We keep getting asked by university labs and training clinics for a desktop arm that lets you feel a virtual object: you hold a pen on the end of a jointed arm, and the arm pushes back when the pen "touches" something. What's on the market costs too much to put one on every student's desk. I'd like us to build about 150 a year, with parts and bought-in work at no more than 350 euro per arm. You know our shop: small 3D-printing workshop, no money for moulds, and one person puts everything together by hand.

It should push with up to 5 N for a few seconds, in any direction and anywhere in its reach, and know where the pen's tip is to within 1 mm, also while it pushes. Only the position needs force; the pen's tilt just has to be read. Reach at least 260 mm out from the axis it swings on, and swing at least 150° from side to side. With the force off, people should hardly notice the arm. The pen needs four buttons and can't be thicker than 25 mm.

It fixes to the edge of a desk without drilling, 10 to 35 mm thick, and the pen works in front of that edge. Power comes from an ordinary 100 W USB-C charger at 20 V, with a second USB-C socket for the computer. Keep it under 1.5 kg, because people will carry it between rooms. Nothing you can touch may get above 70 °C, even if something fails, and if the power goes it has to go slack, never kick.

## Design

## What 5 N asks of the joints

Three driven axes give force in three directions: a swivel, a shoulder and an elbow. Reach sets the links: 130 mm of upper arm and 147 mm of forearm, opened to 150°, put the pen's ball 268 mm from the shoulder.

The worst case is the upper arm level, with 5 N upward. The force takes 5 × 0.13 = 0.65 N m. Forearm, pen and half the push rod, about 100 g at the elbow, and the upper arm's own 70 g add roughly 0.17 N m. The total is 0.82 N m.

A gimbal motor 47 mm across and 32 mm long gives 0.95 N m for 10 s from cold, and 0.89 when warm. That allows an upper arm of (0.89 − 0.17) / 5 = 144 mm at most. One of 153 mm would push with only 4.7 N when warm; 130 mm leaves 0.07 N m in hand.

## Drive and layout

| Choice | Alternative | At the brief's limits | Decision |
|---|---|---|---|
| Reduction | Gearbox | 0.5° of play is 2.3 mm at 268 mm | Direct drive |
| | Cable capstan, 5:1 | Rotor inertia feels 25 times larger; three cables to tension by hand | Direct drive |
| Elbow motor | On the elbow | 211 g at 130 mm adds 0.27 N m: at least 1.05 against 0.95 | On the yoke, through a parallelogram |
| More force | Motors of twice the mass | Adds 0.63 kg to 1.08 kg, over the 1.5 kg limit | Three equal motors |
| Pen joint | Gimbal with three encoders | Three more sensors, bearings and wire runs | Ball in a magnet, inertial sensor in the pen |

A U-shaped yoke holds the shoulder and crank motors on one axis. The third hangs in its foot, with its rotor on the clamp. The electronics housing is part of the yoke, so no internal wire crosses the swivel. Stop lugs limit it to 90° either way.

Worst for the swivel motor's bearings is 5 N with the ball about 0.32 m from them: 1.6 N m, or some 130 N on each across their 12 mm spacing. That is acceptable for 8 × 16 × 5 bearings, whose static rating is over 500 N.

## Getting the rod past the drum

Upper arm and rod share one layer, crank and forearm the other, with 1 mm between their faces. Crank and forearm tail are both 36 mm.

A straight rod would meet the upper arm's 53.4 mm drum. With 1 mm of clearance it stops the links at about 115°, which gives 235 mm of reach: too little. The rod is therefore bowed 26.2 mm.

The bow costs stiffness. With the links 25° apart the rod carries 5 × 0.147 / (0.036 × sin 25°) = 48 N, or about 50 N with the forearm's weight. At 26.2 mm off its line, that bends the 11.5 × 10 mm section to about 7 MPa. Strength is ample, as aluminium 6082-T6 yields near 250 MPa; flex is the concern. In PLA, the stiffest of our filaments, the rod would let the pen yield by an estimated 0.43 mm per newton with the links square, and by 0.43 / sin² 25° = 2.4 mm at 25°. It is therefore milled from aluminium, 20 times as stiff, which leaves 5 × 2.4 / 20 = 0.6 mm at worst.

## Pivots without play

Each pivot is a 6 mm shoulder screw in a brass bush, with two flanged ball bearings and a wave spring that takes up their play at about 15 N. The locknut pulls metal onto metal, so nobody has to adjust it. At the elbow the bearing centres are 17 mm apart; 5 N sideways at 147 mm loads each with 43 N.

A 14-bit magnetic encoder on each motor shaft resolves 0.10 mm at 268 mm.

## Heat and the 100 W supply

A motor at 4 A loses 4² × 3.5 = 56 W. Three would take 168 W, so the firmware holds them to 95 W together. It also fades the force from 50 °C to keep the bare cans below 55 °C, which costs some lasting force. If that fails, a thermostat on each encoder board cuts the drives at 60 °C, true to 2 °C. One for 65 °C would let a stuck motor reach about 72 °C.

PLA softens near 60 °C and PETG not far above, so everything that carries a motor is ASA. Slots in the drums and vents in the yoke let air reach the cans.

## Fifteen shapes and no moulds

Even a simple mould at 3,000 euro adds 20 euro per piece over a year's 150 arms. Fifteen shapes would take 300 of the 350 euro. They are all filament prints, shaped to lie well on the bed.

| Pieces | Material | Process and what it asks |
|---|---|---|
| Clamp | ASA | Printed solid on its side, so layers run round the throat |
| Yoke | ASA | Printed on its back, controller bay upward |
| Upper arm, crank | ASA | Drum upright; bush and dowel seats reamed |
| Push rod | Aluminium 6082 | Milled outside from 12 mm plate; bearing seats bored for a light press |
| Forearm | PETG | Printed flat; pivot seats reamed |
| Cheek and floor plates | ASA | Visible face down, except the floor plate |
| Cover, lead clamp, lamp window, pen shells, buttons | PETG | Small prints, each with a flat face to start on |
| Elbow bush, two rod bushes | Brass C360 | Turned from bar |
| Controller, encoder and pen boards | FR4 | Made and populated outside |

Motors, bearings, screws, springs, magnets, ball and plugs are bought.

## Holding the desk edge

The clamp's M8 screw takes desktops from 4.6 to 40 mm. With 1 N m on the knob it presses with about 1 / (0.2 × 0.008) = 625 N; the arm needs an estimated 250 N. Brass sleeves take the swivel's mounting screws, so their tension doesn't rest on plastic.

## The pen and its lead

An 18 N magnet holds the 12 mm steel ball, and a harder tug simply pulls the pen off. Two rows of two buttons sit 90° apart. One slanted board serves both, with upward and sideways switches. Four twisted wires hang in a free loop to the housing, clamped at both ends. No wire runs along a link.

## Assembly and service

1. Ream the seats; fit inserts, sleeves, bushes, dowels and bearings.
2. Screw the swivel motor into the yoke, then its encoder and the floor plate.
3. Lower the arm motors into open saddles with their links attached; add encoders and cheek plates.
4. Clamp the pen's lead, plug in the controller and close the cover.
5. Pin on forearm and rod, screw on the clamp, then build the pen on its lead.

Slack in the wires lets the controller come out while plugged in. A cheek plate comes off with two screws.

## Check against the brief

The model that follows has neither the larger swivel motor nor the correction for yielding links; both hold up its release.

| Target | Verdict |
|---|---|
| 5 N, any direction, anywhere | Upward: to be tested; it takes 5 × 0.13 + 0.17 = 0.82 N m, against 0.95 cold and 0.89 warm. Sideways: **missed** beyond 0.95 / 5 = 190 mm, falling to 3.5 N at 268 mm; with a warm motor, beyond 0.89 / 5 = 178 mm, falling to 3.3 N. The swivel alone needs a motor with twice the core, wound for 20 V, to give 5 × 0.268 = 1.34 N m. Its maker has to be found, and a foot, housing and stop worked out that are some 17 mm taller |
| 1 mm, also while pushing | At rest to be tested after calibration; resolution is 0.10 mm. Under force **missed**: the encoders see neither the rod's yield, 0.6 mm at worst, nor what the printed links add to it. Both have to be measured and corrected from the motors' currents, and what is left tested at 5 N |
| Reach 260 mm | Met, 268 mm, of which about 213 mm lie in front of the electronics housing |
| Swing 150° | Met, 180° |
| Hardly felt with force off | To be tested; no gearing |
| Pen up to 25 mm, four buttons, tilt read | Met, about 20 mm over a button at the end of its play; tilt accuracy to be tested |
| Desk edge 10 to 35 mm, no drilling, pen in front of it | Met, 4.6 to 40 mm; the arm faces away from the desk |
| 100 W USB-C, second socket for data | Met by the 95 W cap |
| Under 1.5 kg | Met by estimate, 1.08 kg; 1.23 kg if every print were solid; the larger swivel motor will add about 0.2 kg |
| 70 °C | Normal use held below 55 °C, to be tested. After a fault about 67 °C, as a stuck motor still climbs some 7 °C past its thermostat; 60 + 2 + 7 = 69 °C with one that trips late, to be tested. A short on the controller can draw up to 100 W behind its 5 A fuse; how hot the cover then gets must be worked out before release |
| Slack without power | Slack: met; there is no brake, so the arm sinks. No kick: not shown; what the bridges do as the 20 V collapses and returns has to be settled, then tried at full force |
| 350 euro | Not costed, and open until motors, boards and all other bought parts and work are priced for 150 arms; served by three equal motors, no gearing and no moulds; the milled rod adds to it, and the larger motor will |
| No moulds, hand assembly | No moulds: met, all fifteen shapes are filament prints. By hand: 150 a year is about three arms a week; one person's hours for each still have to be timed on a first build |

Other trade-offs:

- The arm is not balanced. When it is level, the motor's rated 0.27 N m leaves (0.27 − 0.17) / 0.13 = 0.77 N for about eleven minutes, and the 0.21 N m that it can give for good leaves 0.3 N.
- At full upward force in that pose, a warm motor has only 0.07 N m left for acceleration.
- Only the controller keeps the links between 25° and 150°.
- The pen's lead limits how far it can be rolled.
- There is no stop button; pulling the power plug cuts the drives.

design.py (build123d, millimetres) builds the pieces and their assembly, and ends with product, the parts list, where each made piece names the folder of its shop programs. Its other words: bodies: what moves as one, the first standing still; joins: how the copies of a body hold; joints: a tree, each at 0 in the pose drawn; after: joints that move first; holds_by: the pair that keeps a setting, or hand, or load; flexible: thin and springy; stops: copies that meet at the end of a range; loops: pins that close a linkage; cables: drawn only; order: each copy with the way it comes from, and how far; show: about six seconds of the product at work; stands: false if it is held, hung or bolted down; mounted: what a wall, door or bench holds; yearly: how many are made in a year; spec: the ratings, loads, sizes and flows of such a product; turn: leaves its place by turning; drives: what moves each axis; tools: tool points with their payload. Part 1 of 3:

FILE: design.py
"""Desktop haptic arm: a swivelling yoke with three direct-drive motors, a parallelogram and a pen on a magnetic ball."""

import math
from functools import cache

from build123d import *


# ---------------------------------------------------------------- linkage and pose
SHOULDER_Z = 156
ARM_LENGTH = 130  # also the push rod, between centres
CRANK_LENGTH = 36  # also the forearm's tail
FOREARM_LENGTH = 147
ARM_LEAN = 23  # forward of upright
CRANK_LEAN = 19  # behind upright
STYLUS_YAW, STYLUS_PITCH, STYLUS_ROLL = 15.6, 21.4, 9.4
LINK_GAP = 0.5  # from the middle plane to the links on either side

# ---------------------------------------------------------------- gimbal motor; z = 0 is the stator's face
MOTOR_D, MOTOR_LENGTH = 47, 32
STATOR_CIRCLE = 30  # four M2.5
ROTOR_CIRCLE = 20  # four M3
MOTOR_BASE, MOTOR_END = 5.5, 5.5  # stator's base, rotor's end plate
CORE_D, CORE_FROM, CORE_LENGTH, COIL_END, TEETH, POLES = 41, 7.5, 17, 1.5, 24, 22
CAN_WALL, POLE_THICK = 1.2, 1.5
SHAFT_D, SHAFT_END = 8, 3.7
BEARING_D, BEARING_WIDTH, BEARING_AT = 16, 5, (8.5, 20.5)  # 688
BEARING_SPLIT, CLIP, STATOR_THREAD = 10.6, (7.6, 10.4, 0.8), 5.5  # inner ring; DIN 471 circlip
SENSE_MAGNET_D, SENSE_MAGNET_H, SENSE_MAGNET_AT = 6, 2.5, 2.7
ENCODER_CIRCLE, ENCODER_THREAD = 20, 4.5  # four M2 in the stator's face, between the M2.5
OUTLET_TURN, OUTLET_R, OUTLET_WIDTH, OUTLET_FROM, OUTLET_TO = 45, 25, 6, 0.5, 4.5  # the block in the base's rim where the leads leave
STATOR_TURNS = (0, 180, 90)  # swivel, shoulder, crank: quarter turns on the four screws bring each outlet to its wire slot
DOWEL_D, DOWEL_REACH, DOWEL_PLAY, DOWEL_SLOT = 3, 3.5, 0.02, 0.6  # ISO 2338; how far each stands into the motor; its room across and along a slot
ROTOR_DOWEL_LENGTH, ROTOR_DOWEL_CIRCLE, ROTOR_DOWEL_TURN = 8, 30, 45

# ---------------------------------------------------------------- drums
DRUM_D, DRUM_BORE, DRUM_LENGTH, DRUM_WEB, DRUM_ROUND = 53.4, MOTOR_D + 0.4, 28, 5, 2.2
VENT_LENGTH, VENT_WIDTH, VENT_SLANT, VENT_AT = 18, 4.5, 33, 17
VENT_FIRST, VENT_PITCH, VENTS = 43, 36, 8  # degrees from the link
ROTOR_SCREW_SINK, FLANGE_HEAD_D = 2, 6.9  # ISO 7380-2 M3
ROTOR_GRIP = DRUM_WEB - ROTOR_SCREW_SINK

# ---------------------------------------------------------------- yoke; its origin is where the axes cross
CHEEK_IN = LINK_GAP + DRUM_WEB + MOTOR_LENGTH  # the arm motors' stators lie against these faces
PILOT_DEPTH = 2  # of the swivel stator's recess and of the open saddles that the arm motors are lowered into
CHEEK_OUT, CROWN_R, CHEEK_ROUND = 51, 25.8, 7
FLOOR, FOOT = -37, -78
SWIVEL_SEAT = FLOOR - 9
FRONT_SPLAY, BACK_SPLAY, CHIN_R = 5, 2, 30  # degrees that front and back lean out; the front's turn under the housing
KNEE, KNEE_R, SOLE_HALF = -42, 32, 30.5  # where the cheeks tuck in, and how far
HAUNCH_FROM, HAUNCH_TOP = 17, -24
HAUNCH_SLOPE = (HAUNCH_TOP - FLOOR) / (CHEEK_IN - HAUNCH_FROM)
BASE_HALF = 34
RUMP_BACK, RUMP_CORNER = 30.6, 22
RUMP_VENTS, RUMP_VENT_PITCH, RUMP_VENT_AT = 4, 9, 16
SWIVEL_ROOM_D = MOTOR_D + 8  # air enters under the foot, rises past the bare can and leaves by the vents
HOLLOW_OUT, HOLLOW_FOOT, HOLLOW_HALF = 42.5, -71, 17.5  # under the floor, that room opens sideways into the cheeks' feet
SWIVEL_RANGE, STOP_ANGLE, STOP_HEIGHT, STOP_GAP = 90, 24, 4, 0.7  # either way; each stop lug's width, and its room round the can
STATOR_GRIP, STATOR_WASHER = 5, (6, 0.5)  # plastic under the stator's screws; their captive washers
HOUSING_RIGHT, HOUSING_FRONT, HOUSING_WALL, HOUSING_CORNER, HOUSING_BLEND = 40, -44.6, 2, 3, 2.5
HOUSING_WIDTH, HOUSING_HEIGHT = BASE_HALF + HOUSING_RIGHT, FLOOR - FOOT
HOUSING_X, HOUSING_Z = (HOUSING_RIGHT - BASE_HALF) / 2, (FLOOR + FOOT) / 2
BAY_BACK = -31
PLUG_BAY_FROM, PLUG_BAY_TO, PLUG_BAY_BACK = 14, 34.5, -20  # deeper behind the motors' plugs
PORT_PITCH, PORT_HEIGHT, PORT_DEPTH = 22, 13.4, 9.5  # passes a USB-C plug's body, 12.35 x 6.5
BOOT_HOLE, PORT_EDGE = 3.4, 0.5
PORT_NOTCH = 0.6  # in the cover's rim
WAY_FLOOR, WAY_ROOF = FLOOR - 6.7, FLOOR - HOUSING_WALL  # cable ways in the floor
WAY_INNER, WAY_OUTER, WAY_WIDTH = 16, 27, 8
SLOT_FRONT, SLOT_BACK = -21.5, -14.2  # the wire slot in each haunch
CHANNEL = [(0, 0), (-13.5, -16), (-17, -24), (-17, -28)]  # y, z behind a cheek plate
CHANNEL_WIDTH, CHANNEL_DEPTH = 6, CHEEK_OUT - CHEEK_IN - STATOR_GRIP
GRIP_X, GRIP_Z, GRIP_DEPTH, GRIP_LIP = -10, -69, 3.6, 1  # the groove on the bay's back wall in which the stylus lead is clamped
GRIP_LENGTH, GRIP_SCREWS, GRIP_BAR_WIDTH, GRIP_BAR_THICK = 8, 8.6, 13.2, 2.4  # its sleeve; the bar over it

# ---------------------------------------------------------------- white plates
PLATE_THICK = 2
PLATE_R, PLATE_EAR_R, PLATE_EAR_AT, PLATE_SCALLOP_R, PLATE_SCALLOP_AT = 13.6, 5.8, 11.8, 6.5, 17.2
PLATE_TAIL = [(-14, 0), (-17, -4), (-19.3, -11), (-22.7, -33), (-6.3, -33), (-8.4, -24), (-3, -14.8), (4, -12)]
PLATE_SCREWS = [(-13, 0.5), (-6.3, -28.6)]  # y, z
FLOOR_PLATE = [(7, -30.5), (16, -26), (23, -22.5), (29.5, -22.5), (29.5, -13.5), (24, -8), (21, 5), (13, 16)]  # right half
FLOOR_SCREWS = [(-12.8, -19.3), (12.8, -19.3)]

# ---------------------------------------------------------------- cover and controller; x, z from the housing's middle height
COVER_THICK, COVER_WALL, COVER_ROUND = 4.4, 2.2, 2.4
BUMP_FROM, BUMP_TO, BUMP_RISE = 16, 29, 6
COVER_SCREWS = [(-20, 0), (10, 13.5), (10, -13.5)]
LAMP_AT, LAMP_D = (-14.7, 6.5), 8.4
LEAD_HOLE_AT, LEAD_HOLE = (3.2, -15), (7.2, 4.8)
LEAD_RECESS, LEAD_GUIDE_D, LEAD_NOTCH = 2, 3.4, 4  # the opening's depth; the rounded hole in its floor; the notch in the controller
BOARD_THICK, BOARD_CORNER, BOARD_HOLE = 1.6, 1.5, 3.2
BOARD_FACE = HOUSING_FRONT + BOARD_THICK  # the side that carries the parts
BOARD_SIZE = (HOUSING_WIDTH - 2 * HOUSING_WALL - 1, HOUSING_HEIGHT - 2 * HOUSING_WALL - 1)
USB_SHELL = (8.94, 7.35, 3.26)  # USB Type-C receptacle
USB_X = -29
ENCODER_SOCKETS = [(-8.7, 14.4), (-18.5, 14.4), (1.1, 14.4)]  # swivel, shoulder, crank
MOTOR_SOCKETS = [(27, 11), (27, -11), (27, 0)]
STYLUS_SOCKET = (3, -8.4)

# ---------------------------------------------------------------- encoder boards
# Each is screwed flat onto its stator, which alone centres it, sets its gap and warms its thermostat; yoke and plate stay clear of it.
ENCODER_D, ENCODER_EAR_D, ENCODER_HOLE, ENCODER_ROOM = 19, 5.4, 2.2, 0.5
ENCODER_WAYS = 6  # wires
ENCODER_SOCKET_Y = -2.7  # its closed end

# ---------------------------------------------------------------- links; z runs along each
ARM_ROOT_THICK, ARM_TIP_THICK, ARM_TAPER = 20.5, 14.5, (48, 107)
ARM_BACK, ARM_FRONT, ARM_NECK, ARM_BOSS_R = 7.7, 9.7, 5.4, 8.3
ARM_EDGE, ARM_BLEND, ARM_FLARE = 1.5, 3, 24
LUG_THICK, LUG_R = 15.5, 7
ROD_THICK, ROD_DEPTH, ROD_BOW, ROD_BEND_R, ROD_BOSS_R = 11.5, 10, 26.2, 24, 6.9
FOREARM_THICK, FOREARM_ELBOW_THICK, FOREARM_SWELL, FOREARM_EDGE = 15.5, 20.4, 22, 1.6
FOREARM_HALF = [(0, 9.4), (-24, 7.3), (-55, 6.3), (-105, 5.9), (-126, 5.9)]  # z, half the depth
FOREARM_TIP = [(-134, 0.3, 14.2, 11.4, 2.2), (-142, 1.4, 10.6, 8.6, 3.4)]  # z, y, width, depth, corner
BALL_D, BALL_AHEAD = 12, 4.4
SOCKET_ANGLE, SOCKET_R, SOCKET_BACK_R = 55, 6.4, 4.4
SOCKET_RIM, SOCKET_TAPER, SOCKET_BACK = 3.6, 13.5, 17.5  # along its axis from the ball's centre
BALL_PLAY = 0.3  # the ball runs in the magnet's cup, clear of the print
POT_MAGNET_D, POT_FRONT, POT_BACK, POT_THREAD = 10, SOCKET_RIM, 12.6, 5.7  # cupped to the ball
BALL_AT = (LINK_GAP + FOREARM_THICK / 2, -BALL_AHEAD, -FOREARM_LENGTH)

# ---------------------------------------------------------------- pivots: precision shoulder screws, 6 mm with an M5 thread
# One link has a flanged brass bush bonded in. The locknut draws the shoulder onto that bush's floor, metal on metal, with 1.5 N m.
# The shoulder carries the next link on two flanged ball bearings, between the bush's nose and a wave spring under the head.
# That spring is pressed in by 2, so the print's 0.3 either way between the flanges leaves it at 13 to 17 N, and 0.7 short of solid.
PIVOT_D, PIVOT_HEAD_D, PIVOT_HEAD_H, PIVOT_HEAD_ROUND, PIVOT_THREAD = 6, 10, 4.5, 1, 7
ROD_SHOULDER, ELBOW_SHOULDER, SHOULDER_PLAY = 20, 30, 0.01
ROD_HEAD_AT, ELBOW_HEAD_AT = 11.5, 22.5  # from the middle plane
MF_D, MF_WIDTH, MF_FLANGE_D, MF_FLANGE, MF_SPLIT, MF_BALL_D = 10, 3, 11.2, 0.6, 8.2, 1.2  # MF106ZZ
ELBOW_FLANGE_D = 16  # the brass ring between upper arm and forearm
ELBOW_SEAT_D, ROD_SEAT_D, ROD_FLANGE_D, BOND_GAP = 10, 9, 10.6, 0.05  # the bushes' reamed seats; play on the diameter, for the epoxy
BUSH_NOSE_D, BUSH_TAIL_D, BUSH_FLOOR, BUSH_HOLE, BUSH_EDGE = 7.8, 8, 1.5, 5.1, 0.2
WAVE_SPRING, WAVE_FREE, WAVE_SOLID = (6.2, 8.2, 2), 4, 1  # bore, outside, fitted height; free and solid height
SPOTFACE_D = MF_FLANGE_D + 0.4
ROD_HUB, ELBOW_HUB = (head - WAVE_SPRING[2] - LINK_GAP for head in (ROD_HEAD_AT, ELBOW_HEAD_AT))  # over both bearings
ROD_NUT_AT, ELBOW_NUT_AT = ROD_SHOULDER - ROD_HEAD_AT + BUSH_FLOOR, ELBOW_SHOULDER - ELBOW_HEAD_AT + BUSH_FLOOR
SEAT_SHORT = 0.5  # a bush's seat ends this far before the nut

# ---------------------------------------------------------------- clamp; z = 0 is its underside
CLAMP_WIDTH, CLAMP_HEIGHT = 48, 65
PLATFORM_H = 3  # the swivel's rotor stands on it
CLAMP_Z = SHOULDER_Z + SWIVEL_SEAT - MOTOR_LENGTH - PLATFORM_H - CLAMP_HEIGHT
SPINE_FRONT, SPINE_BACK, SPINE_FLAT, SPINE_BEVEL = -28.5, -17.5, 28.5, 7
SPINE_WEB_BACK, SPINE_RIB_BACK, RIB_GAP, RIB_ROUND = -14, -8, 8, 3  # two ribs on a web inside the throat, and the way of a screw between them
RIB_ROOT_WIDTH, RIB_TOE_WIDTH, RIB_TOE, RIB_KNEE = 46, 18, 3, 7  # they run out along the lower jaw, under a desk of 40
RIB_GAP_FLOOR = 14  # under the ribs' knee, so that the driver's hole comes up through it with a wall of 2 all round
LOWER_JAW, UPPER_JAW, JAW_TIP, JAW_CORNER, JAW_TAPER, GUSSET = 8.5, 9, 25.5, 8.5, 2, 6.5
JAW_BEVEL, JAW_BEVEL_H = 1.5, 6  # the lower jaw's sides draw in toward its underside
CLAMP_SCREW_Y, CLAMP_NUT_H = ROTOR_CIRCLE / 2, 4
SPIGOT_D, SPIGOT_H, MOUNT_SINK, DRIVER_D, DOWEL_SEAT = 10, 2.5, 2, 4, 7
LIMITER_D, LIMITER_HEAD_D, LIMITER_HEAD_H = 5, 7, 1  # brass sleeves take the mount screws' force off the print
LIMITER_LENGTH = UPPER_JAW + PLATFORM_H - MOUNT_SINK
CLAMP_SCREW_LENGTH, CLAMP_TRAVEL, KNOB_D, KNOB_H, KNOB_GAP = 50, 33.4, 22, 8, 2
TIP_BALL_D, TIP_NECK_D, TIP_LENGTH, PAD_D, PAD_H, PAD_TILT = 6.1, 4.4, 7, 18, 7.5, 6
PAD_FACE, PAD_RING_AT, PAD_WIRE_D, PAD_PLAY = 4.5, -1.7, 0.8, 0.02  # from the ball's centre

# ---------------------------------------------------------------- stylus; x runs from the ball's centre to the tail, the buttons lie either side of +z
STYLUS_PROFILE = [(4.6, 3.9), (9, 5.7), (15.5, 8), (22, 9.3), (29.5, 8.8), (37, 7.9), (46, 8.1), (55, 8.7), (66, 8.9), (85, 8.2), (103, 7.2), (124, 6.3)]
STYLUS_LENGTH = STYLUS_PROFILE[-1][0]
TAIL_RECESS_D, TAIL_RECESS_DEPTH = 7.5, 2
STYLUS_ROOMS = [(18.7, 55, 12.4), (68, 106, 10)]  # from, to, diameter
STYLUS_SCREWS, STYLUS_SCREW_SEAT = (13.3, 62, 111), 2
STUD_END, STUD_NUT_AT = 10, 7.3
BUTTONS_AT, BUTTON_SIZE, BUTTON_TOP, BUTTON_SPREAD = (21.8, 28.6), 4.2, 10.4, 45
BUTTON_SEAT, BUTTON_FLANGE, BUTTON_TRAVEL, BUTTON_PLAY = 6.25, (5.8, 5.4, 1), 0.2, 0.4
LEAD_AT, LEAD_BORE = 23, 3.8
SLEEVE_BORE, SLEEVE_D, SLEEVE_FROM, SLEEVE_LENGTH = 2.7, 4.4, 6, 3.2  # the shells squeeze it onto the lead
PEN_BOARD_FROM, PEN_BOARD_TO, PEN_BOARD_WIDTH, PEN_BOARD_THICK, PEN_BOARD_TOP = 16.8, 57, 9.4, 1, -0.6
PEN_RIB_FROM, PEN_RIB_TO, PEN_RIB_WIDTH = 20, 30.2, 3  # carries the board under the top switches
SIDE_SWITCH_Y, LEAD_PADS_AT, LEAD_PAD_PITCH = -3.3, 35, 2
SWITCH_BODY, STEM_D, STEM_IN, TOP_STEM, SIDE_STEM = (3, 2.5, 1.2), 0.9, 0.6, 0.4, 0.7

# ---------------------------------------------------------------- plugs and wires
SH_PITCH, SH_THICK, SH_LENGTH, SH_ENTRY, SH_MATED = 1, 2.9, 4.25, 3, 6.3  # JST SH
ZH_PITCH, ZH_THICK, ZH_LENGTH, ZH_ENTRY, ZH_MATED = 1.5, 3.5, 4.5, 3.2, 5.6  # JST ZH
NANO_PITCH, NANO_THICK, NANO_LENGTH, NANO_ENTRY, NANO_MATED = 2.5, 3.5, 9.3, 6, 15.8  # Molex Nano-Fit
PLUG_GRIP = 0.04
MOTOR_WIRE_D, ENCODER_WIRE_D = 1.3, 0.7  # 22 and 30 AWG
LEAD_WIRE_D, LEAD_TWIST, LEAD_COLOURS = 1.1, 30, ("yellow", "white", "red", "black")
LEAD_LOOP = [(4.5, -59, 85.5), (10, -63, 88.5), (19, -62.5, 90), (36, -58, 88.5), (55, -46, 84), (73, -31.5, 77), (81, -22, 67.5), (78, -18.5, 61), (71, -20.5, 54.5), (63.5, -27.5, 49), (55, -38, 43), (46.5, -51.5, 37.5),
             (41, -65, 34), (32, -83, 32.5), (23.5, -101, 36.5), (14.5, -118.5, 45.5), (8, -133, 61.5), (6.5, -140, 75.5), (8.5, -143, 87), (14, -140.5, 98), (18.5, -135, 106.5), (21, -128, 114), (19.5, -126, 123)]
# Slack in the controller's bay, so that the board comes out far enough to be unplugged: swivel, shoulder, crank
ENCODER_SLACK = [[(-1.5, -32.2, -44), (-2, -33, -50), (-2.2, -33, -55), (-5.6, -33, -58.5), (-8.8, -33, -55), (-9, -32.4, -49)],
                 [(-16.4, -32.8, -42), (-13.4, -35.4, -46.5), (-11.6, -36.4, -52), (-11.4, -36.2, -56), (-12.6, -34.6, -58), (-14, -32.8, -56), (-14.8, -32.4, -51.5), (-17, -32.4, -47)],
                 [(17, -32.6, -44.5), (15.8, -33, -51), (14.4, -33, -58), (9.5, -33, -62), (5.2, -33, -58), (4.2, -32.4, -49.5)]]
MOTOR_SLACK = [[(19.6, -22.5, -50.3), (19.8, -28, -52.5), (20.6, -35.5, -54), (21.6, -39.5, -50.8), (21.2, -36, -47.2), (20, -31.5, -46.6)],
               [(-25, -35, -44), (-23, -38.8, -49.5), (-14, -39.7, -51.5), (-3, -39.5, -55), (7, -39.3, -60.5), (14.5, -38, -64.5), (18.6, -33, -68)],
               [(22, -35.5, -42), (17.5, -39.5, -45.5), (14.5, -39.7, -52), (15.3, -38, -57.5), (18.8, -32.5, -58.3)]]
MOTOR_BEND_R = 4  # behind each plug
LEAD_SLACK = [(-1, -33, -62.5), (-4.5, -36.5, -60.5), (-11, -38.8, -60.6), (-17.5, -38, -62.8), (-20.3, -35.3, -66.3), (-18.8, -33.4, -68.7)]  # from its plug to the clamp

# ---------------------------------------------------------------- holes
M2_5_CLEAR, M3_CLEAR, M8_CLEAR = 2.9, 3.4, 8.6
SMALL_PILOT, SMALL_PILOT_DEPTH, SMALL_CLEAR, PLATE_PILOT, PLATE_CLEAR = 1.9, 5.2, 2.5, 2.5, 3.2  # ST2.2 and ST2.9
SUNK_HEAD_D, INSERT_D, INSERT_LENGTH, INSERT_BOSS_D = 6, 4, 4, 8
COVER_SCREW_LENGTH, PLATE_SCREW_LENGTH = 10, 9.5
PUSH_FIT, PRESS_FIT, METAL_FIT = 0.2, 0.03, 0.005  # on the diameter: play in printed seats, interference in reamed ones and in the milled rod's
M8_FLATS = 13
LEAD_IN = 0.4

UP = (Align.CENTER, Align.CENTER, Align.MIN)
DOWN = (Align.CENTER, Align.CENTER, Align.MAX)


def sin(degrees):
    return math.sin(math.radians(degrees))


def cos(degrees):
    return math.cos(math.radians(degrees))


def ring_of(diameter, count, start=0):
    """Evenly spaced points on a bolt circle."""
    return [(diameter / 2 * cos(start + 360 * k / count), diameter / 2 * sin(start + 360 * k / count)) for k in range(count)]


def facing(origin, z_dir, x_dir=None):
    return Plane(origin, x_dir=x_dir, z_dir=z_dir).location


def hexagon(across_flats, rotation=0):
    with BuildSketch(mode=Mode.PRIVATE) as sketch:
        RegularPolygon(across_flats / 2, 6, major_radius=False, rotation=rotation)
    return sketch.sketch


def sector(inner, outer, start, end):
    """A piece of a ring between two angles."""
    with BuildSketch(mode=Mode.PRIVATE) as sketch:
        Polygon((0, 0), *[(2 * outer * cos(angle), 2 * outer * sin(angle)) for angle in (start, end)], align=None)
        Circle(outer, mode=Mode.INTERSECT)
        Circle(inner, mode=Mode.SUBTRACT)
    return sketch.sketch


def bore(diameter, depth, lead_in=LEAD_IN):
    """A cutter: a hole from z = 0 downward, with a chamfered mouth."""
    r = diameter / 2
    with BuildPart(mode=Mode.PRIVATE) as cutter:
        with BuildSketch(Plane.XZ):
            Polygon((0, 0), (0, -depth), (r, -depth), (r, -lead_in), (r + lead_in, 0), align=None)
        revolve(axis=Axis.Z)
    return cutter.part


STATOR_HOLES = ring_of(STATOR_CIRCLE, 4, 45)
ENCODER_HOLES = ring_of(ENCODER_CIRCLE, 4)  # a board takes two of them
ROTOR_HOLES = ring_of(ROTOR_CIRCLE, 4)
ROTOR_DOWELS = ring_of(ROTOR_DOWEL_CIRCLE, 2, ROTOR_DOWEL_TURN)
DOWEL_BORE, MF_BORE = DOWEL_D - PRESS_FIT, MF_D - PRESS_FIT

# The motors' seats, in the yoke's coordinates; z points from the stator to the rotor.
LEFT_SEAT = facing((-CHEEK_IN, 0, 0), (1, 0, 0), (0, 1, 0))
RIGHT_SEAT = facing((CHEEK_IN, 0, 0), (-1, 0, 0), (0, 1, 0))
LOWER_SEAT = facing((0, 0, SWIVEL_SEAT), (0, 0, -1), (1, 0, 0))
# place; wall; the turn of the encoder, whose plug points forward
SEATS = [(LOWER_SEAT, FLOOR - SWIVEL_SEAT, 0), (LEFT_SEAT, CHEEK_OUT - CHEEK_IN, 90), (RIGHT_SEAT, CHEEK_OUT - CHEEK_IN, 90)]
GRIP = facing((GRIP_X, BAY_BACK - GRIP_DEPTH, GRIP_Z), (0, -1, 0), (1, 0, 0))  # in the yoke; x runs along the lead, z out of its groove
GRIP_HOLES = ring_of(GRIP_SCREWS, 2, 90)
SOCKET = facing(BALL_AT, (0, sin(SOCKET_ANGLE), cos(SOCKET_ANGLE)), (1, 0, 0))  # in the forearm; z points into it
PEN_BOARD = Rot(-BUTTON_SPREAD, 0, 0)  # in the stylus; z points at the top buttons, -y at the side buttons
BUTTON_WAYS = [Pos(x, 0, 0) * Rot(side * BUTTON_SPREAD, 0, 0) for side in (-1, 1) for x in BUTTONS_AT]


# ================================================================ printed pieces, and the milled push rod
def clamp_ribs():
    """What stiffens spine and lower jaw inside the throat"""
    jaw_under = CLAMP_HEIGHT - UPPER_JAW
    with BuildPart(mode=Mode.PRIVATE) as ribs:
        with BuildSketch(Plane.YZ) as side:
            Polygon((SPINE_BACK, LOWER_JAW), (RIB_TOE, LOWER_JAW), (SPINE_RIB_BACK, LOWER_JAW + RIB_KNEE), (SPINE_RIB_BACK, jaw_under - RIB_ROUND), (SPINE_RIB_BACK + RIB_ROUND, jaw_under), (SPINE_BACK, jaw_under), align=None)
            fillet(side.vertices().filter_by_position(Axis.X, SPINE_RIB_BACK - 0.1, SPINE_RIB_BACK + 0.1), RIB_ROUND)
        extrude(amount=CLAMP_WIDTH / 2, both=True)
        with BuildSketch():
            Polygon((-RIB_ROOT_WIDTH / 2, SPINE_BACK), (RIB_ROOT_WIDTH / 2, SPINE_BACK), (RIB_TOE_WIDTH / 2, RIB_TOE), (-RIB_TOE_WIDTH / 2, RIB_TOE), align=None)
        extrude(amount=CLAMP_HEIGHT, mode=Mode.INTERSECT)
        with BuildSketch(Plane.XY.offset(RIB_GAP_FLOOR)):
            with Locations((0, SPINE_WEB_BACK / 2)):
                SlotOverall(-SPINE_WEB_BACK, RIB_GAP, rotation=90)
        extrude(amount=CLAMP_HEIGHT, mode=Mode.SUBTRACT)
    return ribs.part


def make_clamp():
    half, jaw_under, top = CLAMP_WIDTH / 2, CLAMP_HEIGHT - UPPER_JAW, CLAMP_HEIGHT + PLATFORM_H
    with BuildPart() as clamp:
        with BuildSketch(Plane.YZ) as side:
            Polygon((SPINE_FRONT + 2.5, 0), (JAW_TIP, 0), (JAW_TIP, LOWER_JAW), (SPINE_BACK + GUSSET, LOWER_JAW), (SPINE_BACK, LOWER_JAW + GUSSET),
                    (SPINE_BACK, jaw_under), (JAW_TIP, jaw_under), (JAW_TIP, CLAMP_HEIGHT), (SPINE_FRONT, CLAMP_HEIGHT), (SPINE_FRONT, 4.5), align=None)
            fillet(side.vertices().sort_by_distance((SPINE_BACK, jaw_under))[0], 4)
        extrude(amount=half, both=True)
        with BuildSketch():
            outline = [(SPINE_FLAT / 2, SPINE_FRONT), (half, SPINE_FRONT + SPINE_BEVEL), (half, JAW_TIP - JAW_CORNER), (half - JAW_CORNER, JAW_TIP)]
            Polygon(*outline, *[(-x, y) for x, y in outline[::-1]], align=None)
        extrude(amount=CLAMP_HEIGHT, mode=Mode.INTERSECT)
        with BuildSketch(Plane.XZ):
            Polygon((half - JAW_BEVEL, 0), (half, 0), (half, JAW_BEVEL_H), align=None)
            mirror(about=Plane.YZ)
        extrude(amount=CLAMP_WIDTH, both=True, mode=Mode.SUBTRACT)
        add(clamp_ribs())
        # the upper jaw ends round, and draws in toward the motor
        with BuildSketch(Plane.XZ):
            Polygon((JAW_TIP, jaw_under), (CLAMP_WIDTH, jaw_under), (CLAMP_WIDTH, CLAMP_HEIGHT), (JAW_TIP - JAW_TAPER, CLAMP_HEIGHT), align=None)
        revolve(axis=Axis.Z, revolution_arc=180, mode=Mode.SUBTRACT)
        # the rotor's platform and spigot, and the swivel's stop lug
        stop = (MOTOR_D / 2 + STOP_GAP, SWIVEL_ROOM_D / 2 - STOP_GAP, -90 - STOP_ANGLE / 2, -90 + STOP_ANGLE / 2)
        with BuildSketch(Plane.XY.offset(CLAMP_HEIGHT)):
            Circle(MOTOR_D / 2 - 1)
            add(sector(SPIGOT_D, *stop[1:]))
        extrude(amount=PLATFORM_H)
        with Locations((0, 0, top)):
            Cylinder(SPIGOT_D / 2, SPIGOT_H, align=UP)
        chamfer(clamp.faces().sort_by(Axis.Z)[-1].edges(), LEAD_IN)
        with BuildSketch(Plane.XY.offset(top)):
            add(sector(*stop))
        extrude(amount=STOP_HEIGHT)
        # two dowels, and four sleeves for the screws; the driver reaches those through the lower jaw
        with Locations(*[(x, -y, top) for x, y in ROTOR_DOWELS]):
            add(bore(DOWEL_BORE, DOWEL_SEAT), mode=Mode.SUBTRACT)
        with Locations(*[facing((x, y, jaw_under - RIB_ROUND), (0, 0, -1)) for x, y in ROTOR_HOLES]):
            CounterBoreHole(LIMITER_D / 2, LIMITER_HEAD_D / 2 + PUSH_FIT, RIB_ROUND + MOUNT_SINK + LIMITER_HEAD_H, top - jaw_under + RIB_ROUND)
        with Locations(*ROTOR_HOLES):
            Cylinder(DRIVER_D / 2, CLAMP_HEIGHT / 2, align=UP, mode=Mode.SUBTRACT)
        with Locations((0, CLAMP_SCREW_Y, 0)):
            Cylinder(M8_CLEAR / 2, LOWER_JAW, align=UP, mode=Mode.SUBTRACT)
        with BuildSketch(Plane.XY.offset(LOWER_JAW)):
            with Locations((0, CLAMP_SCREW_Y)):
                add(hexagon(M8_FLATS + PUSH_FIT))
        extrude(amount=-CLAMP_NUT_H, mode=Mode.SUBTRACT)
    return clamp.part


@cache
def drum():
    """The blank of the cup that fits over a rotor; z = 0 is the outside of its web."""
    with BuildPart(mode=Mode.PRIVATE) as cup:
        Cylinder(DRUM_D / 2, DRUM_LENGTH, align=UP)
        fillet(cup.faces().sort_by(Axis.Z)[-1].edges(), DRUM_ROUND)
    return cup.part


def drum_web(side):
    """The outside of a drum's web; z points at its motor. side: -1 left, 1 right."""
    return facing((side * LINK_GAP, 0, 0), (side, 0, 0), (0, 1, 0))


def drum_dowels(side):
    """Where a drum's two dowels enter its web."""
    return [drum_web(side) * Pos(x, -y, DRUM_WEB) for x, y in ROTOR_DOWELS]


def drum_cuts(side):
    """What is cut from an arm's drum: the rotor's room, its four screws and two dowels, and the slanted vents."""
    with BuildPart(mode=Mode.PRIVATE) as cuts:
        with Locations(drum_web(side)):
            with Locations((0, 0, DRUM_LENGTH)):
                add(bore(DRUM_BORE, DRUM_LENGTH - DRUM_WEB, 0.3))
            with Locations(*ROTOR_HOLES):
                Cylinder(M3_CLEAR / 2, DRUM_WEB + 1, align=UP)
                Cylinder(FLANGE_HEAD_D / 2 + PUSH_FIT, ROTOR_SCREW_SINK, align=UP)
        with Locations(*drum_dowels(side)):
            add(bore(DOWEL_BORE, DRUM_WEB))
        for k in range(VENTS):
            with BuildSketch(Plane(Rot(VENT_FIRST + k * VENT_PITCH, 0, 0) * Pos(side * (LINK_GAP + VENT_AT), 0, DRUM_D / 2 + 1))):
                RectangleRounded(VENT_LENGTH, VENT_WIDTH, 1.6, rotation=-side * VENT_SLANT)
            extrude(amount=-6)
    return cuts.part


def pivot_seat(side, diameter, nut_at):
    """A cutter along x: the reamed seat of a pivot's bush, which ends in the drill's point, and the pocket of its locknut."""
    r, depth = diameter / 2, nut_at - LINK_GAP - SEAT_SHORT
    inner = Plane((side * LINK_GAP, 0, 0), x_dir=(0, 0, 1), z_dir=(-side, 0, 0))
    with BuildPart(mode=Mode.PRIVATE) as cutter:
        with Locations(inner):
            add(bore(diameter, depth, 0.3))
        with Locations(inner.offset(-depth)):
            Cone(0, r, r * cos(59) / sin(59), align=DOWN)
        with BuildSketch(inner.offset(-depth)):
            add(hexagon(8 + PUSH_FIT))
        extrude(amount=-nut_at)
    return cutter.part


def hub_bore(length, diameter=MF_BORE):
    """A cutter: the bore for two flanged bearings whose faces lie at z = 0 and -length, with a chamfer and a spot face at either end."""
    r, spot = diameter / 2, SPOTFACE_D / 2
    with BuildPart(mode=Mode.PRIVATE) as cutter:
        with BuildSketch(Plane.XZ):
            top = [(r, -MF_FLANGE - 0.2), (r + 0.2, -MF_FLANGE), (spot, -MF_FLANGE), (spot, PIVOT_HEAD_H), (0, PIVOT_HEAD_H)]
            Polygon(*top, *[(x, -length - z) for x, z in top[::-1]], align=None)
        revolve(axis=Axis.Z)
    return cutter.part


def make_upper_arm():
    root, tip, r = -LINK_GAP - ARM_ROOT_THICK, -LINK_GAP - ARM_TIP_THICK, DRUM_D / 2
    with BuildPart() as arm:
        with BuildSketch(Plane.YZ.offset(-LINK_GAP)) as side:
            Circle(r - 1)
            Polygon((ARM_BACK, 20), (ARM_BACK, ARM_TAPER[0]), (ARM_NECK - 0.3, ARM_LENGTH), (0.3 - ARM_NECK, ARM_LENGTH), (-ARM_FRONT, 20), align=None)
            with Locations((0, ARM_LENGTH)):
                Circle(ARM_BOSS_R)
            fillet(side.vertices().sort_by_distance((-ARM_FRONT, r - 3))[0], ARM_FLARE)
            fillet(side.vertices().filter_by_position(Axis.Y, ARM_TAPER[0] - 1, ARM_TAPER[0] + 1), 300)
            fillet(side.vertices().filter_by_position(Axis.Y, ARM_LENGTH - ARM_BOSS_R, ARM_LENGTH - 1), 12)
        extrude(amount=-ARM_ROOT_THICK)
        # the outer face tapers to the elbow
        with BuildSketch(Plane.XZ) as taper:
            Polygon((root - 5, 0), (root, 0), (root, ARM_TAPER[0]), (tip, ARM_TAPER[1]), (tip, ARM_LENGTH + 10), (root - 5, ARM_LENGTH + 10), align=None)
            fillet(taper.vertices().filter_by_position(Axis.Y, *ARM_TAPER), 100)
        extrude(amount=r, both=True, mode=Mode.SUBTRACT)
        fillet([e for e in arm.edges() if e.bounding_box().max.X < tip + 0.1 and e.bounding_box().size.Z > 0.1], ARM_EDGE)
        # and blends into the drum
        add(drum_web(-1) * drum())
        fillet([e for e in arm.edges() if abs(math.hypot(*tuple(e @ 0.5)[1:]) - r) < 0.01 and (e @ 0.5).Z > r / 2 and root - 0.1 < (e @ 0.5).X < -LINK_GAP - 0.1], ARM_BLEND)
        add(drum_cuts(-1), mode=Mode.SUBTRACT)
        with Locations((0, 0, ARM_LENGTH)):
            add(pivot_seat(-1, ELBOW_SEAT_D, ELBOW_NUT_AT), mode=Mode.SUBTRACT)
    return arm.part


def make_crank():
    with BuildPart() as crank:
        with BuildSketch(Plane.YZ.offset(LINK_GAP)) as lug:
            Circle(DRUM_D / 2 - 0.5)
            with Locations((0, CRANK_LENGTH / 2)):
                SlotCenterToCenter(CRANK_LENGTH, 2 * LUG_R, rotation=90)
            fillet(lug.vertices().filter_by_position(Axis.Y, DRUM_D / 2 - 3, DRUM_D / 2), 8)
        extrude(amount=LUG_THICK)
        add(drum_web(1) * drum())
        add(drum_cuts(1), mode=Mode.SUBTRACT)
        with Locations((0, 0, CRANK_LENGTH)):
            add(pivot_seat(1, ROD_SEAT_D, ROD_NUT_AT), mode=Mode.SUBTRACT)
    return crank.part


def make_push_rod():
    """Milled from 12 mm plate, and bowed to pass the drum and the elbow."""
    with BuildPart() as rod:
        with BuildSketch(Plane.YZ.offset(-LINK_GAP)) as side:
            with BuildLine():
                FilletPolyline((0, -1), (ROD_BOW, -1), (ROD_BOW, ARM_LENGTH), (0, ARM_LENGTH), radius=ROD_BEND_R)
            trace(line_width=ROD_DEPTH)
            with Locations((0, 0), (0, ARM_LENGTH)):
                Circle(ROD_BOSS_R)
            fillet([v for v in side.vertices() if 2 < v.X < ROD_BOSS_R and 0 < v.Y < ARM_LENGTH], 6)
        extrude(amount=-ROD_THICK)
        chamfer(rod.faces().sort_by(Axis.X)[0].edges() + rod.faces().sort_by(Axis.X)[-1].edges(), 0.4)
        with Locations(*[facing((-LINK_GAP, 0, z), (1, 0, 0), (0, 1, 0)) for z in (0, ARM_LENGTH)]):
            add(hub_bore(ROD_HUB, MF_D - METAL_FIT), mode=Mode.SUBTRACT)
    return rod.part


def make_forearm():
    thin, thick = LINK_GAP + FOREARM_THICK, LINK_GAP + FOREARM_ELBOW_THICK
    neck_z, neck = FOREARM_HALF[-1]
    with BuildPart(mode=Mode.PRIVATE) as socket_boss:
        with BuildSketch(Plane.XZ):
            Polygon((0, SOCKET_RIM), (SOCKET_R, SOCKET_RIM), (SOCKET_R, SOCKET_TAPER), (SOCKET_BACK_R, SOCKET_BACK), (0, SOCKET_BACK), align=None)
        revolve(axis=Axis.Z)
        fillet(socket_boss.faces().sort_by(Axis.Z)[0].edges(), 0.4)
    with BuildPart() as forearm:
        with BuildSketch(Plane.YZ.offset(LINK_GAP)) as side:
            with BuildLine():
                tail = CenterArc((0, CRANK_LENGTH), LUG_R, 0, 180)
                back = [(LUG_R, CRANK_LENGTH - 12), *[(half, z) for z, half in FOREARM_HALF]]
                Polyline(tail @ 1, *[(-y, z) for y, z in back], *back[::-1], tail @ 0)
            make_face()
            for (_, z), radius in zip(back, (60, 30, 150, 300, 300)):
                fillet(side.vertices().filter_by_position(Axis.Y, z - 0.1, z + 0.1), radius)
        extrude(amount=FOREARM_ELBOW_THICK + 1)
        # the outer face swells round the elbow
        with BuildSketch(Plane.XZ) as swell:
            Polygon((thin, 60), (thin, FOREARM_SWELL), (thick, 6.5), (thick, -6.5), (thin, -FOREARM_SWELL), (thin, -170), (30, -170), (30, 60), align=None)
            fillet([v for v in swell.vertices() if abs(abs(v.Y) - FOREARM_SWELL) < 0.1], 60)
            fillet([v for v in swell.vertices() if abs(abs(v.Y) - 6.5) < 0.1], 8)
        extrude(amount=20, both=True, mode=Mode.SUBTRACT)
        fillet([e for e in forearm.edges() if e.bounding_box().size.Z > 0.01], FOREARM_EDGE)
        # the tip narrows into the socket's boss
        sections = [(neck_z, 0, FOREARM_THICK, 2 * neck, FOREARM_EDGE), *FOREARM_TIP]
        for z, y, width, depth, corner in sections:
            with BuildSketch(Plane((BALL_AT[0], y, z))):
                RectangleRounded(width, depth, corner)
        loft()
        split(bisect_by=Plane.YZ.offset(LINK_GAP))
        with Locations(SOCKET):
            add(socket_boss)
            Sphere(BALL_D / 2 + BALL_PLAY, mode=Mode.SUBTRACT)
            Cylinder((POT_MAGNET_D + PUSH_FIT) / 2, POT_BACK, align=UP, mode=Mode.SUBTRACT)
            with Locations((0, 0, SOCKET_BACK + 5)):
                CounterBoreHole(M3_CLEAR / 2, 3.2, 5, 12)
        with Locations(facing((LINK_GAP + ELBOW_HUB, 0, 0), (1, 0, 0), (0, 1, 0))):
            add(hub_bore(ELBOW_HUB), mode=Mode.SUBTRACT)
        with Locations((0, 0, CRANK_LENGTH)):
            add(pivot_seat(1, ROD_SEAT_D, ROD_NUT_AT), mode=Mode.SUBTRACT)
    return forearm.part


def floor_plate_outline(grow=0.0):
    with BuildSketch(mode=Mode.PRIVATE) as outline:
        Polygon(*FLOOR_PLATE, (0, 21), *[(-x, y) for x, y in FLOOR_PLATE[::-1]], align=None)
        tongue = FLOOR_PLATE[3][0]
        fillet([v for v in outline.vertices() if abs(v.X) < tongue - 0.1], 9)
        fillet([v for v in outline.vertices() if abs(v.X) > tongue - 0.1], 1)
        if grow:
            offset(amount=grow)
    return outline.sketch


def encoder_outline(grow=0.0):
    """A disc with two ears along x."""
    with BuildSketch(mode=Mode.PRIVATE) as outline:
        Circle(ENCODER_D / 2)
        SlotCenterToCenter(ENCODER_CIRCLE, ENCODER_EAR_D)
        fillet([v for v in outline.vertices() if abs(v.X) < ENCODER_CIRCLE / 2 - 0.1], 1)
        if grow:
            offset(amount=grow)
    return outline.sketch


def cheeks():
    """The yoke's two cheeks and the foot between them; the haunches run on under the floor."""
    below, chin, under = FOOT - 10, KNEE - 14, FLOOR - 3
    back, front = [(CROWN_R * cos(splay), CROWN_R * sin(splay)) for splay in (BACK_SPLAY, 180 - FRONT_SPLAY)]
    heel, jaw = (CROWN_R - below * sin(BACK_SPLAY)) / cos(BACK_SPLAY), (CROWN_R - chin * sin(FRONT_SPLAY)) / cos(FRONT_SPLAY)
    with BuildPart(mode=Mode.PRIVATE) as block:
        with BuildSketch(Plane.YZ) as side:
            with BuildLine():
                ThreePointArc(back, (0, CROWN_R), front)
                Polyline(front, (-jaw, chin), (0, below), (heel, below), back)
            make_face()
            fillet(side.vertices().sort_by(Axis.X)[0], CHIN_R)
        extrude(amount=CHEEK_OUT + 1, both=True)
        with BuildSketch(Plane.XZ) as face_on:
            tucked = CHEEK_OUT - (CHEEK_OUT - SOLE_HALF) * (KNEE - below + 1) / (KNEE - FOOT)
            right = [(tucked, below - 1), (CHEEK_OUT, KNEE), (CHEEK_OUT, CROWN_R + 1)]
            Polygon(*right, *[(-x, z) for x, z in right[::-1]], align=None)
            fillet(face_on.vertices().group_by(Axis.Y)[1], KNEE_R)
        extrude(amount=2 * CROWN_R, both=True, mode=Mode.INTERSECT)
        fillet([e for e in block.edges() if abs(e.center().X) > 20 and e.bounding_box().size.Z > 0.1], CHEEK_ROUND)
        split(bisect_by=Plane.XY.offset(FOOT))
        with BuildSketch(Plane.XZ) as gap:
            right = [(HAUNCH_FROM - (FLOOR - under) / HAUNCH_SLOPE, under), (CHEEK_IN, HAUNCH_TOP), (CHEEK_IN, CROWN_R + 1)]
            Polygon(*right, *[(-x, z) for x, z in right[::-1]], align=None)
            fillet(gap.vertices().group_by(Axis.Y)[1], 4)
        extrude(amount=2 * CROWN_R, both=True, mode=Mode.SUBTRACT)
        inner = [e for e in block.edges(Select.LAST) if e.bounding_box().size.Z > 0.1 and e.center().Z > under and abs(e.center().X) < CHEEK_IN + 0.1]
        fillet(inner, 1.4)
    return block.part

def make_yoke():
    with BuildPart() as yoke:
        # the electronics housing, whose sides run out into the cheeks
        with BuildSketch(Plane.XY.offset(FOOT)) as plan:
            Polygon((-BASE_HALF, HOUSING_FRONT), (HOUSING_RIGHT, HOUSING_FRONT), (HOUSING_RIGHT, -26), (SOLE_HALF - 2, 0), (2 - SOLE_HALF, 0), (-BASE_HALF, -16), align=None)
            fillet(plan.vertices().filter_by_position(Axis.Y, HOUSING_FRONT + 1, -1), 20)
        extrude(amount=HOUSING_HEIGHT)
        fillet([e for e in yoke.edges().group_by(Axis.Z)[-1] if e.bounding_box().size.Y > 1], HOUSING_CORNER)
        add(cheeks())
        fillet([e for e in yoke.edges(Select.NEW) if e.bounding_box().max.Z > FOOT + 0.1 and e.center().Y < -1], HOUSING_BLEND)
        fillet([e for e in yoke.edges() if e.bounding_box().max.Z < FOOT + 0.01 and abs(e.center().X) > 20 and e.center().Y < BAY_BACK], HOUSING_CORNER)
        # the wall round the swivel motor
        with BuildSketch(Plane.XY.offset(FOOT)) as rump:
            Rectangle(2 * (SOLE_HALF - 2), RUMP_BACK, align=(Align.CENTER, Align.MIN))
            fillet(rump.vertices().group_by(Axis.Y)[-1], RUMP_CORNER)
        extrude(amount=HOUSING_HEIGHT)
        # a saddle for each arm motor; the outlet of its leads comes to lie against the front horn
        with Locations(*[(side * (CHEEK_IN - PILOT_DEPTH / 2), 0, HAUNCH_TOP) for side in (-1, 1)]):
            Box(PILOT_DEPTH, -2 * SLOT_BACK, 12)
        Cylinder((MOTOR_D + PUSH_FIT) / 2, 2 * CHEEK_IN, rotation=(0, 90, 0), mode=Mode.SUBTRACT)
        # the controller's bay, its bosses and its ports
        with BuildSketch(Plane.XZ.offset(-HOUSING_FRONT)):
            with Locations((HOUSING_X, HOUSING_Z)):
                RectangleRounded(HOUSING_WIDTH - 2 * HOUSING_WALL, HOUSING_HEIGHT - 2 * HOUSING_WALL, HOUSING_CORNER - 1.5)
        extrude(amount=HOUSING_FRONT - BAY_BACK, mode=Mode.SUBTRACT)
        with BuildSketch(Plane.XY.offset(FOOT + HOUSING_WALL)):
            Polygon((PLUG_BAY_FROM, BAY_BACK), (PLUG_BAY_TO, BAY_BACK), (PLUG_BAY_TO, PLUG_BAY_BACK), (PLUG_BAY_FROM, PLUG_BAY_BACK), align=None)
            Circle(SWIVEL_ROOM_D / 2 + HOUSING_WALL, mode=Mode.SUBTRACT)
        extrude(amount=HOUSING_HEIGHT - 2 * HOUSING_WALL, mode=Mode.SUBTRACT)
        with Locations(*[facing((x, BOARD_FACE, HOUSING_Z + z), (0, -1, 0)) for x, z in COVER_SCREWS]):
            Cylinder(INSERT_BOSS_D / 2, BAY_BACK - BOARD_FACE, align=DOWN)
            add(bore(INSERT_D, INSERT_LENGTH + 2, 0.3), mode=Mode.SUBTRACT)
        # the stylus lead's clamp: a groove for its sleeve, between two lips
        with Locations(GRIP):
            Box(GRIP_LENGTH + 2 * GRIP_LIP, GRIP_BAR_WIDTH, GRIP_DEPTH, align=DOWN)
            with Locations(*GRIP_HOLES):
                Hole(SMALL_PILOT / 2, SMALL_PILOT_DEPTH)
        for width, length in ((LEAD_BORE, GRIP_LENGTH), (LEAD_GUIDE_D - 0.4, GRIP_LENGTH + 2 * GRIP_LIP)):
            with BuildSketch(Plane.YZ.offset(GRIP_X)):
                with Locations((BAY_BACK - GRIP_DEPTH, GRIP_Z)):
                    SlotCenterToCenter(2 * GRIP_DEPTH - LEAD_BORE, width)
            extrude(amount=length / 2, both=True, mode=Mode.SUBTRACT)
        with BuildSketch(Plane.YZ.offset(-BASE_HALF)):
            with Locations(*[(HOUSING_FRONT, HOUSING_Z + way * PORT_PITCH / 2) for way in (-1, 1)]):
                RectangleRounded(2 * PORT_DEPTH, PORT_HEIGHT, 1.5)
            with Locations((BOARD_FACE + 1.8, HOUSING_Z)):
                Circle(BOOT_HOLE / 2)
        extrude(amount=HOUSING_WALL + 1, mode=Mode.SUBTRACT)
        chamfer([e for e in yoke.edges(Select.LAST) if e.bounding_box().max.X < 0.01 - BASE_HALF and e.center().Y > HOUSING_FRONT + 0.1 and abs(e.center().Z - HOUSING_Z) < (PORT_PITCH + PORT_HEIGHT) / 2 - 0.2], PORT_EDGE)
        # the swivel motor's room, its two stop lugs, its recess, and the notch that keys its outlet and takes its leads to the plugs
        with Locations(facing((0, 0, FOOT), (0, 0, -1))):
            add(bore(SWIVEL_ROOM_D, SWIVEL_SEAT - PILOT_DEPTH - FOOT, 0.6), mode=Mode.SUBTRACT)
        with BuildSketch(Plane.XZ) as hollow:
            right = [(SOLE_HALF, HOLLOW_FOOT), (HOLLOW_OUT, SWIVEL_SEAT - 2 * PILOT_DEPTH), (HOLLOW_OUT, SWIVEL_SEAT - PILOT_DEPTH)]
            Polygon(*right, *[(-x, z) for x, z in right[::-1]], align=None)
            fillet(hollow.vertices(), 1)
        extrude(amount=HOLLOW_HALF, both=True, mode=Mode.SUBTRACT)
        with BuildSketch(Plane.XY.offset(FOOT)):
            for side in (-1, 1):
                middle = side * (SWIVEL_RANGE + STOP_ANGLE) - 90
                add(sector(MOTOR_D / 2 + STOP_GAP, SWIVEL_ROOM_D / 2 + 1, middle - STOP_ANGLE / 2, middle + STOP_ANGLE / 2))
        extrude(amount=STOP_HEIGHT + 1)
        with Locations(LOWER_SEAT * Pos(0, 0, PILOT_DEPTH)):
            add(bore(MOTOR_D + PUSH_FIT, PILOT_DEPTH, 0.3), mode=Mode.SUBTRACT)
        with Locations(LOWER_SEAT * Rot(0, 0, OUTLET_TURN) * Pos(SWIVEL_ROOM_D / 2, 0, 0)):
            Box(14, OUTLET_WIDTH + 2 * PUSH_FIT, 8, align=UP, mode=Mode.SUBTRACT)
        with BuildSketch(Plane.XZ.offset(-RUMP_BACK)):  # its vents
            with Locations((0, SWIVEL_SEAT - RUMP_VENT_AT)):
                with GridLocations(RUMP_VENT_PITCH, 0, RUMP_VENTS, 1):
                    RectangleRounded(VENT_WIDTH, VENT_LENGTH, 1.6)
        extrude(amount=RUMP_BACK / 2, mode=Mode.SUBTRACT)
        # behind each stator: the encoder's pocket and four sunk screws
        for seat, wall, turn in SEATS:
            extrude(seat * Rot(0, 0, turn) * encoder_outline(ENCODER_ROOM), amount=-wall, mode=Mode.SUBTRACT)
            with Locations(seat * Pos(0, 0, -wall) * Rot(180, 0, 0)):
                with Locations(*STATOR_HOLES):
                    CounterBoreHole(M2_5_CLEAR / 2, STATOR_WASHER[0] / 2 + PUSH_FIT, wall - STATOR_GRIP, wall)
        # the floor plate's bed, and cable ways under it
        with BuildSketch(Plane.XY.offset(FLOOR)):
            add(floor_plate_outline(0.3))
        extrude(amount=HAUNCH_TOP - FLOOR, mode=Mode.SUBTRACT)
        with Locations(*[(x, y, FLOOR) for x, y in FLOOR_SCREWS]):
            Hole(PLATE_PILOT / 2, FLOOR - SWIVEL_SEAT)
        with Locations((0, 0, WAY_FLOOR)):
            Box(WAY_WIDTH, -BAY_BACK + 1, WAY_ROOF - WAY_FLOOR, align=(Align.CENTER, Align.MAX, Align.MIN), mode=Mode.SUBTRACT)
        with Locations((0, -6, WAY_FLOOR)):
            Box(WAY_WIDTH, 18, FLOOR - WAY_FLOOR, align=(Align.CENTER, Align.MAX, Align.MIN), mode=Mode.SUBTRACT)
        for side in (-1, 1):
            with BuildSketch(Plane.XY.offset(WAY_FLOOR)):
                Polygon(*[(side * x, y) for x, y in ((WAY_INNER, SLOT_BACK), (WAY_INNER, BAY_BACK + 4), (WAY_INNER - 2, BAY_BACK - 1), (WAY_OUTER, BAY_BACK - 1), (WAY_OUTER + 5, SLOT_FRONT), (WAY_OUTER + 5, SLOT_BACK))][::side], align=None)
            extrude(amount=WAY_ROOF - WAY_FLOOR, dir=(0, 0, 1), mode=Mode.SUBTRACT)
            with BuildSketch(Plane.XZ.offset(-SLOT_BACK)):
                slot = ((WAY_INNER, WAY_FLOOR), (CHEEK_IN - 2, WAY_FLOOR), (CHEEK_OUT - 4, FLOOR + 2), (CHEEK_OUT - 4, HAUNCH_TOP), (CHEEK_IN + 3, HAUNCH_TOP), (CHEEK_IN - 2, HAUNCH_TOP - 2.5), (CHEEK_IN - 2, HAUNCH_TOP + 2), (WAY_INNER, HAUNCH_TOP + 2))
                Polygon(*[(side * x, z) for x, z in slot][::side], align=None)
            extrude(amount=SLOT_BACK - SLOT_FRONT, dir=(0, -1, 0), mode=Mode.SUBTRACT)
            # behind each cheek plate: the encoder cable's channel and two pilot holes
            with BuildSketch(Plane.YZ.offset(side * CHEEK_OUT)):
                for a, b in zip(CHANNEL, CHANNEL[1:]):
                    SlotCenterPoint((Vector(a) + Vector(b)) / 2, b, CHANNEL_WIDTH)
            extrude(amount=CHANNEL_DEPTH, dir=(-side, 0, 0), mode=Mode.SUBTRACT)
            with Locations(*[facing((side * CHEEK_OUT, y, z), (side, 0, 0)) for y, z in PLATE_SCREWS]):
                Hole(PLATE_PILOT / 2, 9)
    return yoke.part


def make_right_cheek_plate():
    """It gives way to three of the stator's screws."""
    scallops = [(y, z) for y, z in ring_of(2 * PLATE_SCALLOP_AT, 4, 45) if y > 0 or z > 0]
    with BuildPart() as plate:
        with BuildSketch(Plane.YZ.offset(CHEEK_OUT)) as outline:
            Circle(PLATE_R)
            SlotCenterToCenter(2 * PLATE_EAR_AT, 2 * PLATE_EAR_R)
            Polygon(*PLATE_TAIL, align=None)
            with Locations(PLATE_SCREWS[1]):
                Circle(PLATE_SCREWS[1][1] - PLATE_TAIL[4][1])
            for corner, radius in ((PLATE_TAIL[2], 20), (PLATE_TAIL[3], 1.5), (PLATE_TAIL[6], 6)):
                fillet(outline.vertices().sort_by_distance(corner)[0], radius)
            with Locations(*scallops):
                Circle(PLATE_SCALLOP_R, mode=Mode.SUBTRACT)
            fillet([v for v in outline.vertices() if any(abs(math.dist((v.X, v.Y), centre) - PLATE_SCALLOP_R) < 0.01 for centre in scallops)], 3)
        extrude(amount=PLATE_THICK, dir=(1, 0, 0))
        with Locations(*[facing((CHEEK_OUT + PLATE_THICK, y, z), (1, 0, 0)) for y, z in PLATE_SCREWS]):
            CounterSinkHole(PLATE_CLEAR / 2, SUNK_HEAD_D / 2, counter_sink_angle=90)
    return plate.part


def make_left_cheek_plate():
    with BuildPart() as plate:
        add(make_right_cheek_plate())
        mirror(about=Plane.YZ, mode=Mode.REPLACE)
    return plate.part


def make_floor_plate():
    """Its two tongues climb the haunches and cover the cable ways."""
    with BuildPart() as plate:
        with BuildSketch(Plane.XZ) as section:
            right = [(CHEEK_IN, 0), (CHEEK_IN, HAUNCH_TOP - FLOOR), (HAUNCH_FROM + PLATE_THICK / HAUNCH_SLOPE, PLATE_THICK)]
            Polygon(*right, *[(-x, z) for x, z in right[::-1]], align=None)
            fillet(section.vertices().group_by(Axis.Y)[1], 8)
        extrude(amount=CHEEK_IN, both=True)
        extrude(floor_plate_outline(), amount=HAUNCH_TOP - FLOOR, dir=(0, 0, 1), mode=Mode.INTERSECT)
        with Locations(*[(x, y, PLATE_THICK) for x, y in FLOOR_SCREWS]):
            CounterSinkHole(PLATE_CLEAR / 2, SUNK_HEAD_D / 2, counter_sink_angle=90)
    return plate.part


def cover_solid(inset):
    """The cover's outside, or with an inset the room under it; z = 0 is its rim."""
    low, high = COVER_THICK - inset, COVER_THICK + BUMP_RISE - inset
    with BuildPart(mode=Mode.PRIVATE) as solid:
        with BuildSketch(Plane.XZ) as section:
            Polygon((-BASE_HALF - 1, 0), (HOUSING_RIGHT + 1, 0), (HOUSING_RIGHT + 1, high), (BUMP_TO + inset / 4, high), (BUMP_FROM + inset / 4, low), (-BASE_HALF - 1, low), align=None)
            fillet(section.vertices().filter_by_position(Axis.X, BUMP_FROM - 1, BUMP_TO + 1), 12)
        extrude(amount=HOUSING_HEIGHT, both=True)
        with BuildSketch():
            with Locations((HOUSING_X, 0)):
                RectangleRounded(HOUSING_WIDTH - 2 * inset, HOUSING_HEIGHT - 2 * inset, HOUSING_CORNER - inset / 2)
        extrude(amount=high + 1, mode=Mode.INTERSECT)
        if not inset:
            fillet([e for e in solid.edges() if e.bounding_box().min.Z > 1 and (e.bounding_box().size.Y < 10 or not BUMP_FROM - 5 < e.center().X < BUMP_TO + 5)], COVER_ROUND)
    return solid.part


def make_cover():
    with BuildPart() as cover:
        add(cover_solid(0))
        add(cover_solid(COVER_WALL), mode=Mode.SUBTRACT)
        with Locations(*COVER_SCREWS):
            Cylinder(3.1, COVER_THICK - 1, align=UP)
        with Locations(LEAD_HOLE_AT):
            Box(LEAD_HOLE[0] + 2, LEAD_HOLE[1] + 2, COVER_THICK - 1, align=UP)
        with Locations(*[(x, y, COVER_THICK) for x, y in COVER_SCREWS]):
            CounterSinkHole(M3_CLEAR / 2, SUNK_HEAD_D / 2, counter_sink_angle=90)
        with Locations(LAMP_AT):
            Cylinder((LAMP_D + PUSH_FIT) / 2, COVER_THICK, align=UP, mode=Mode.SUBTRACT)
        with BuildSketch(Plane.XY.offset(COVER_THICK)):
            with Locations(LEAD_HOLE_AT):
                RectangleRounded(*LEAD_HOLE, 0.5)
        extrude(amount=-LEAD_RECESS, mode=Mode.SUBTRACT)
        with Locations(LEAD_HOLE_AT):  # the lead bends over this hole's rounded mouth
            Cylinder(LEAD_GUIDE_D / 2, COVER_THICK, align=UP, mode=Mode.SUBTRACT)
        fillet(cover.edges(Select.LAST).filter_by(GeomType.CIRCLE).sort_by(Axis.Z)[-1], 0.6)
        with Locations(*[(-BASE_HALF, way * PORT_PITCH / 2) for way in (-1, 1)]):  # the rim gives way to the USB plugs
            Box(3 * COVER_WALL, PORT_HEIGHT, PORT_NOTCH, align=UP, mode=Mode.SUBTRACT)
    return cover.part


def make_lead_clamp():
    """The bar that squeezes the stylus lead's sleeve into its groove"""
    with BuildPart() as bar:
        with BuildSketch():
            RectangleRounded(GRIP_LENGTH + 2 * GRIP_LIP, GRIP_BAR_WIDTH, 1.5)
            with Locations(*GRIP_HOLES):
                Circle(SMALL_CLEAR / 2, mode=Mode.SUBTRACT)
        extrude(amount=GRIP_BAR_THICK)
    return bar.part
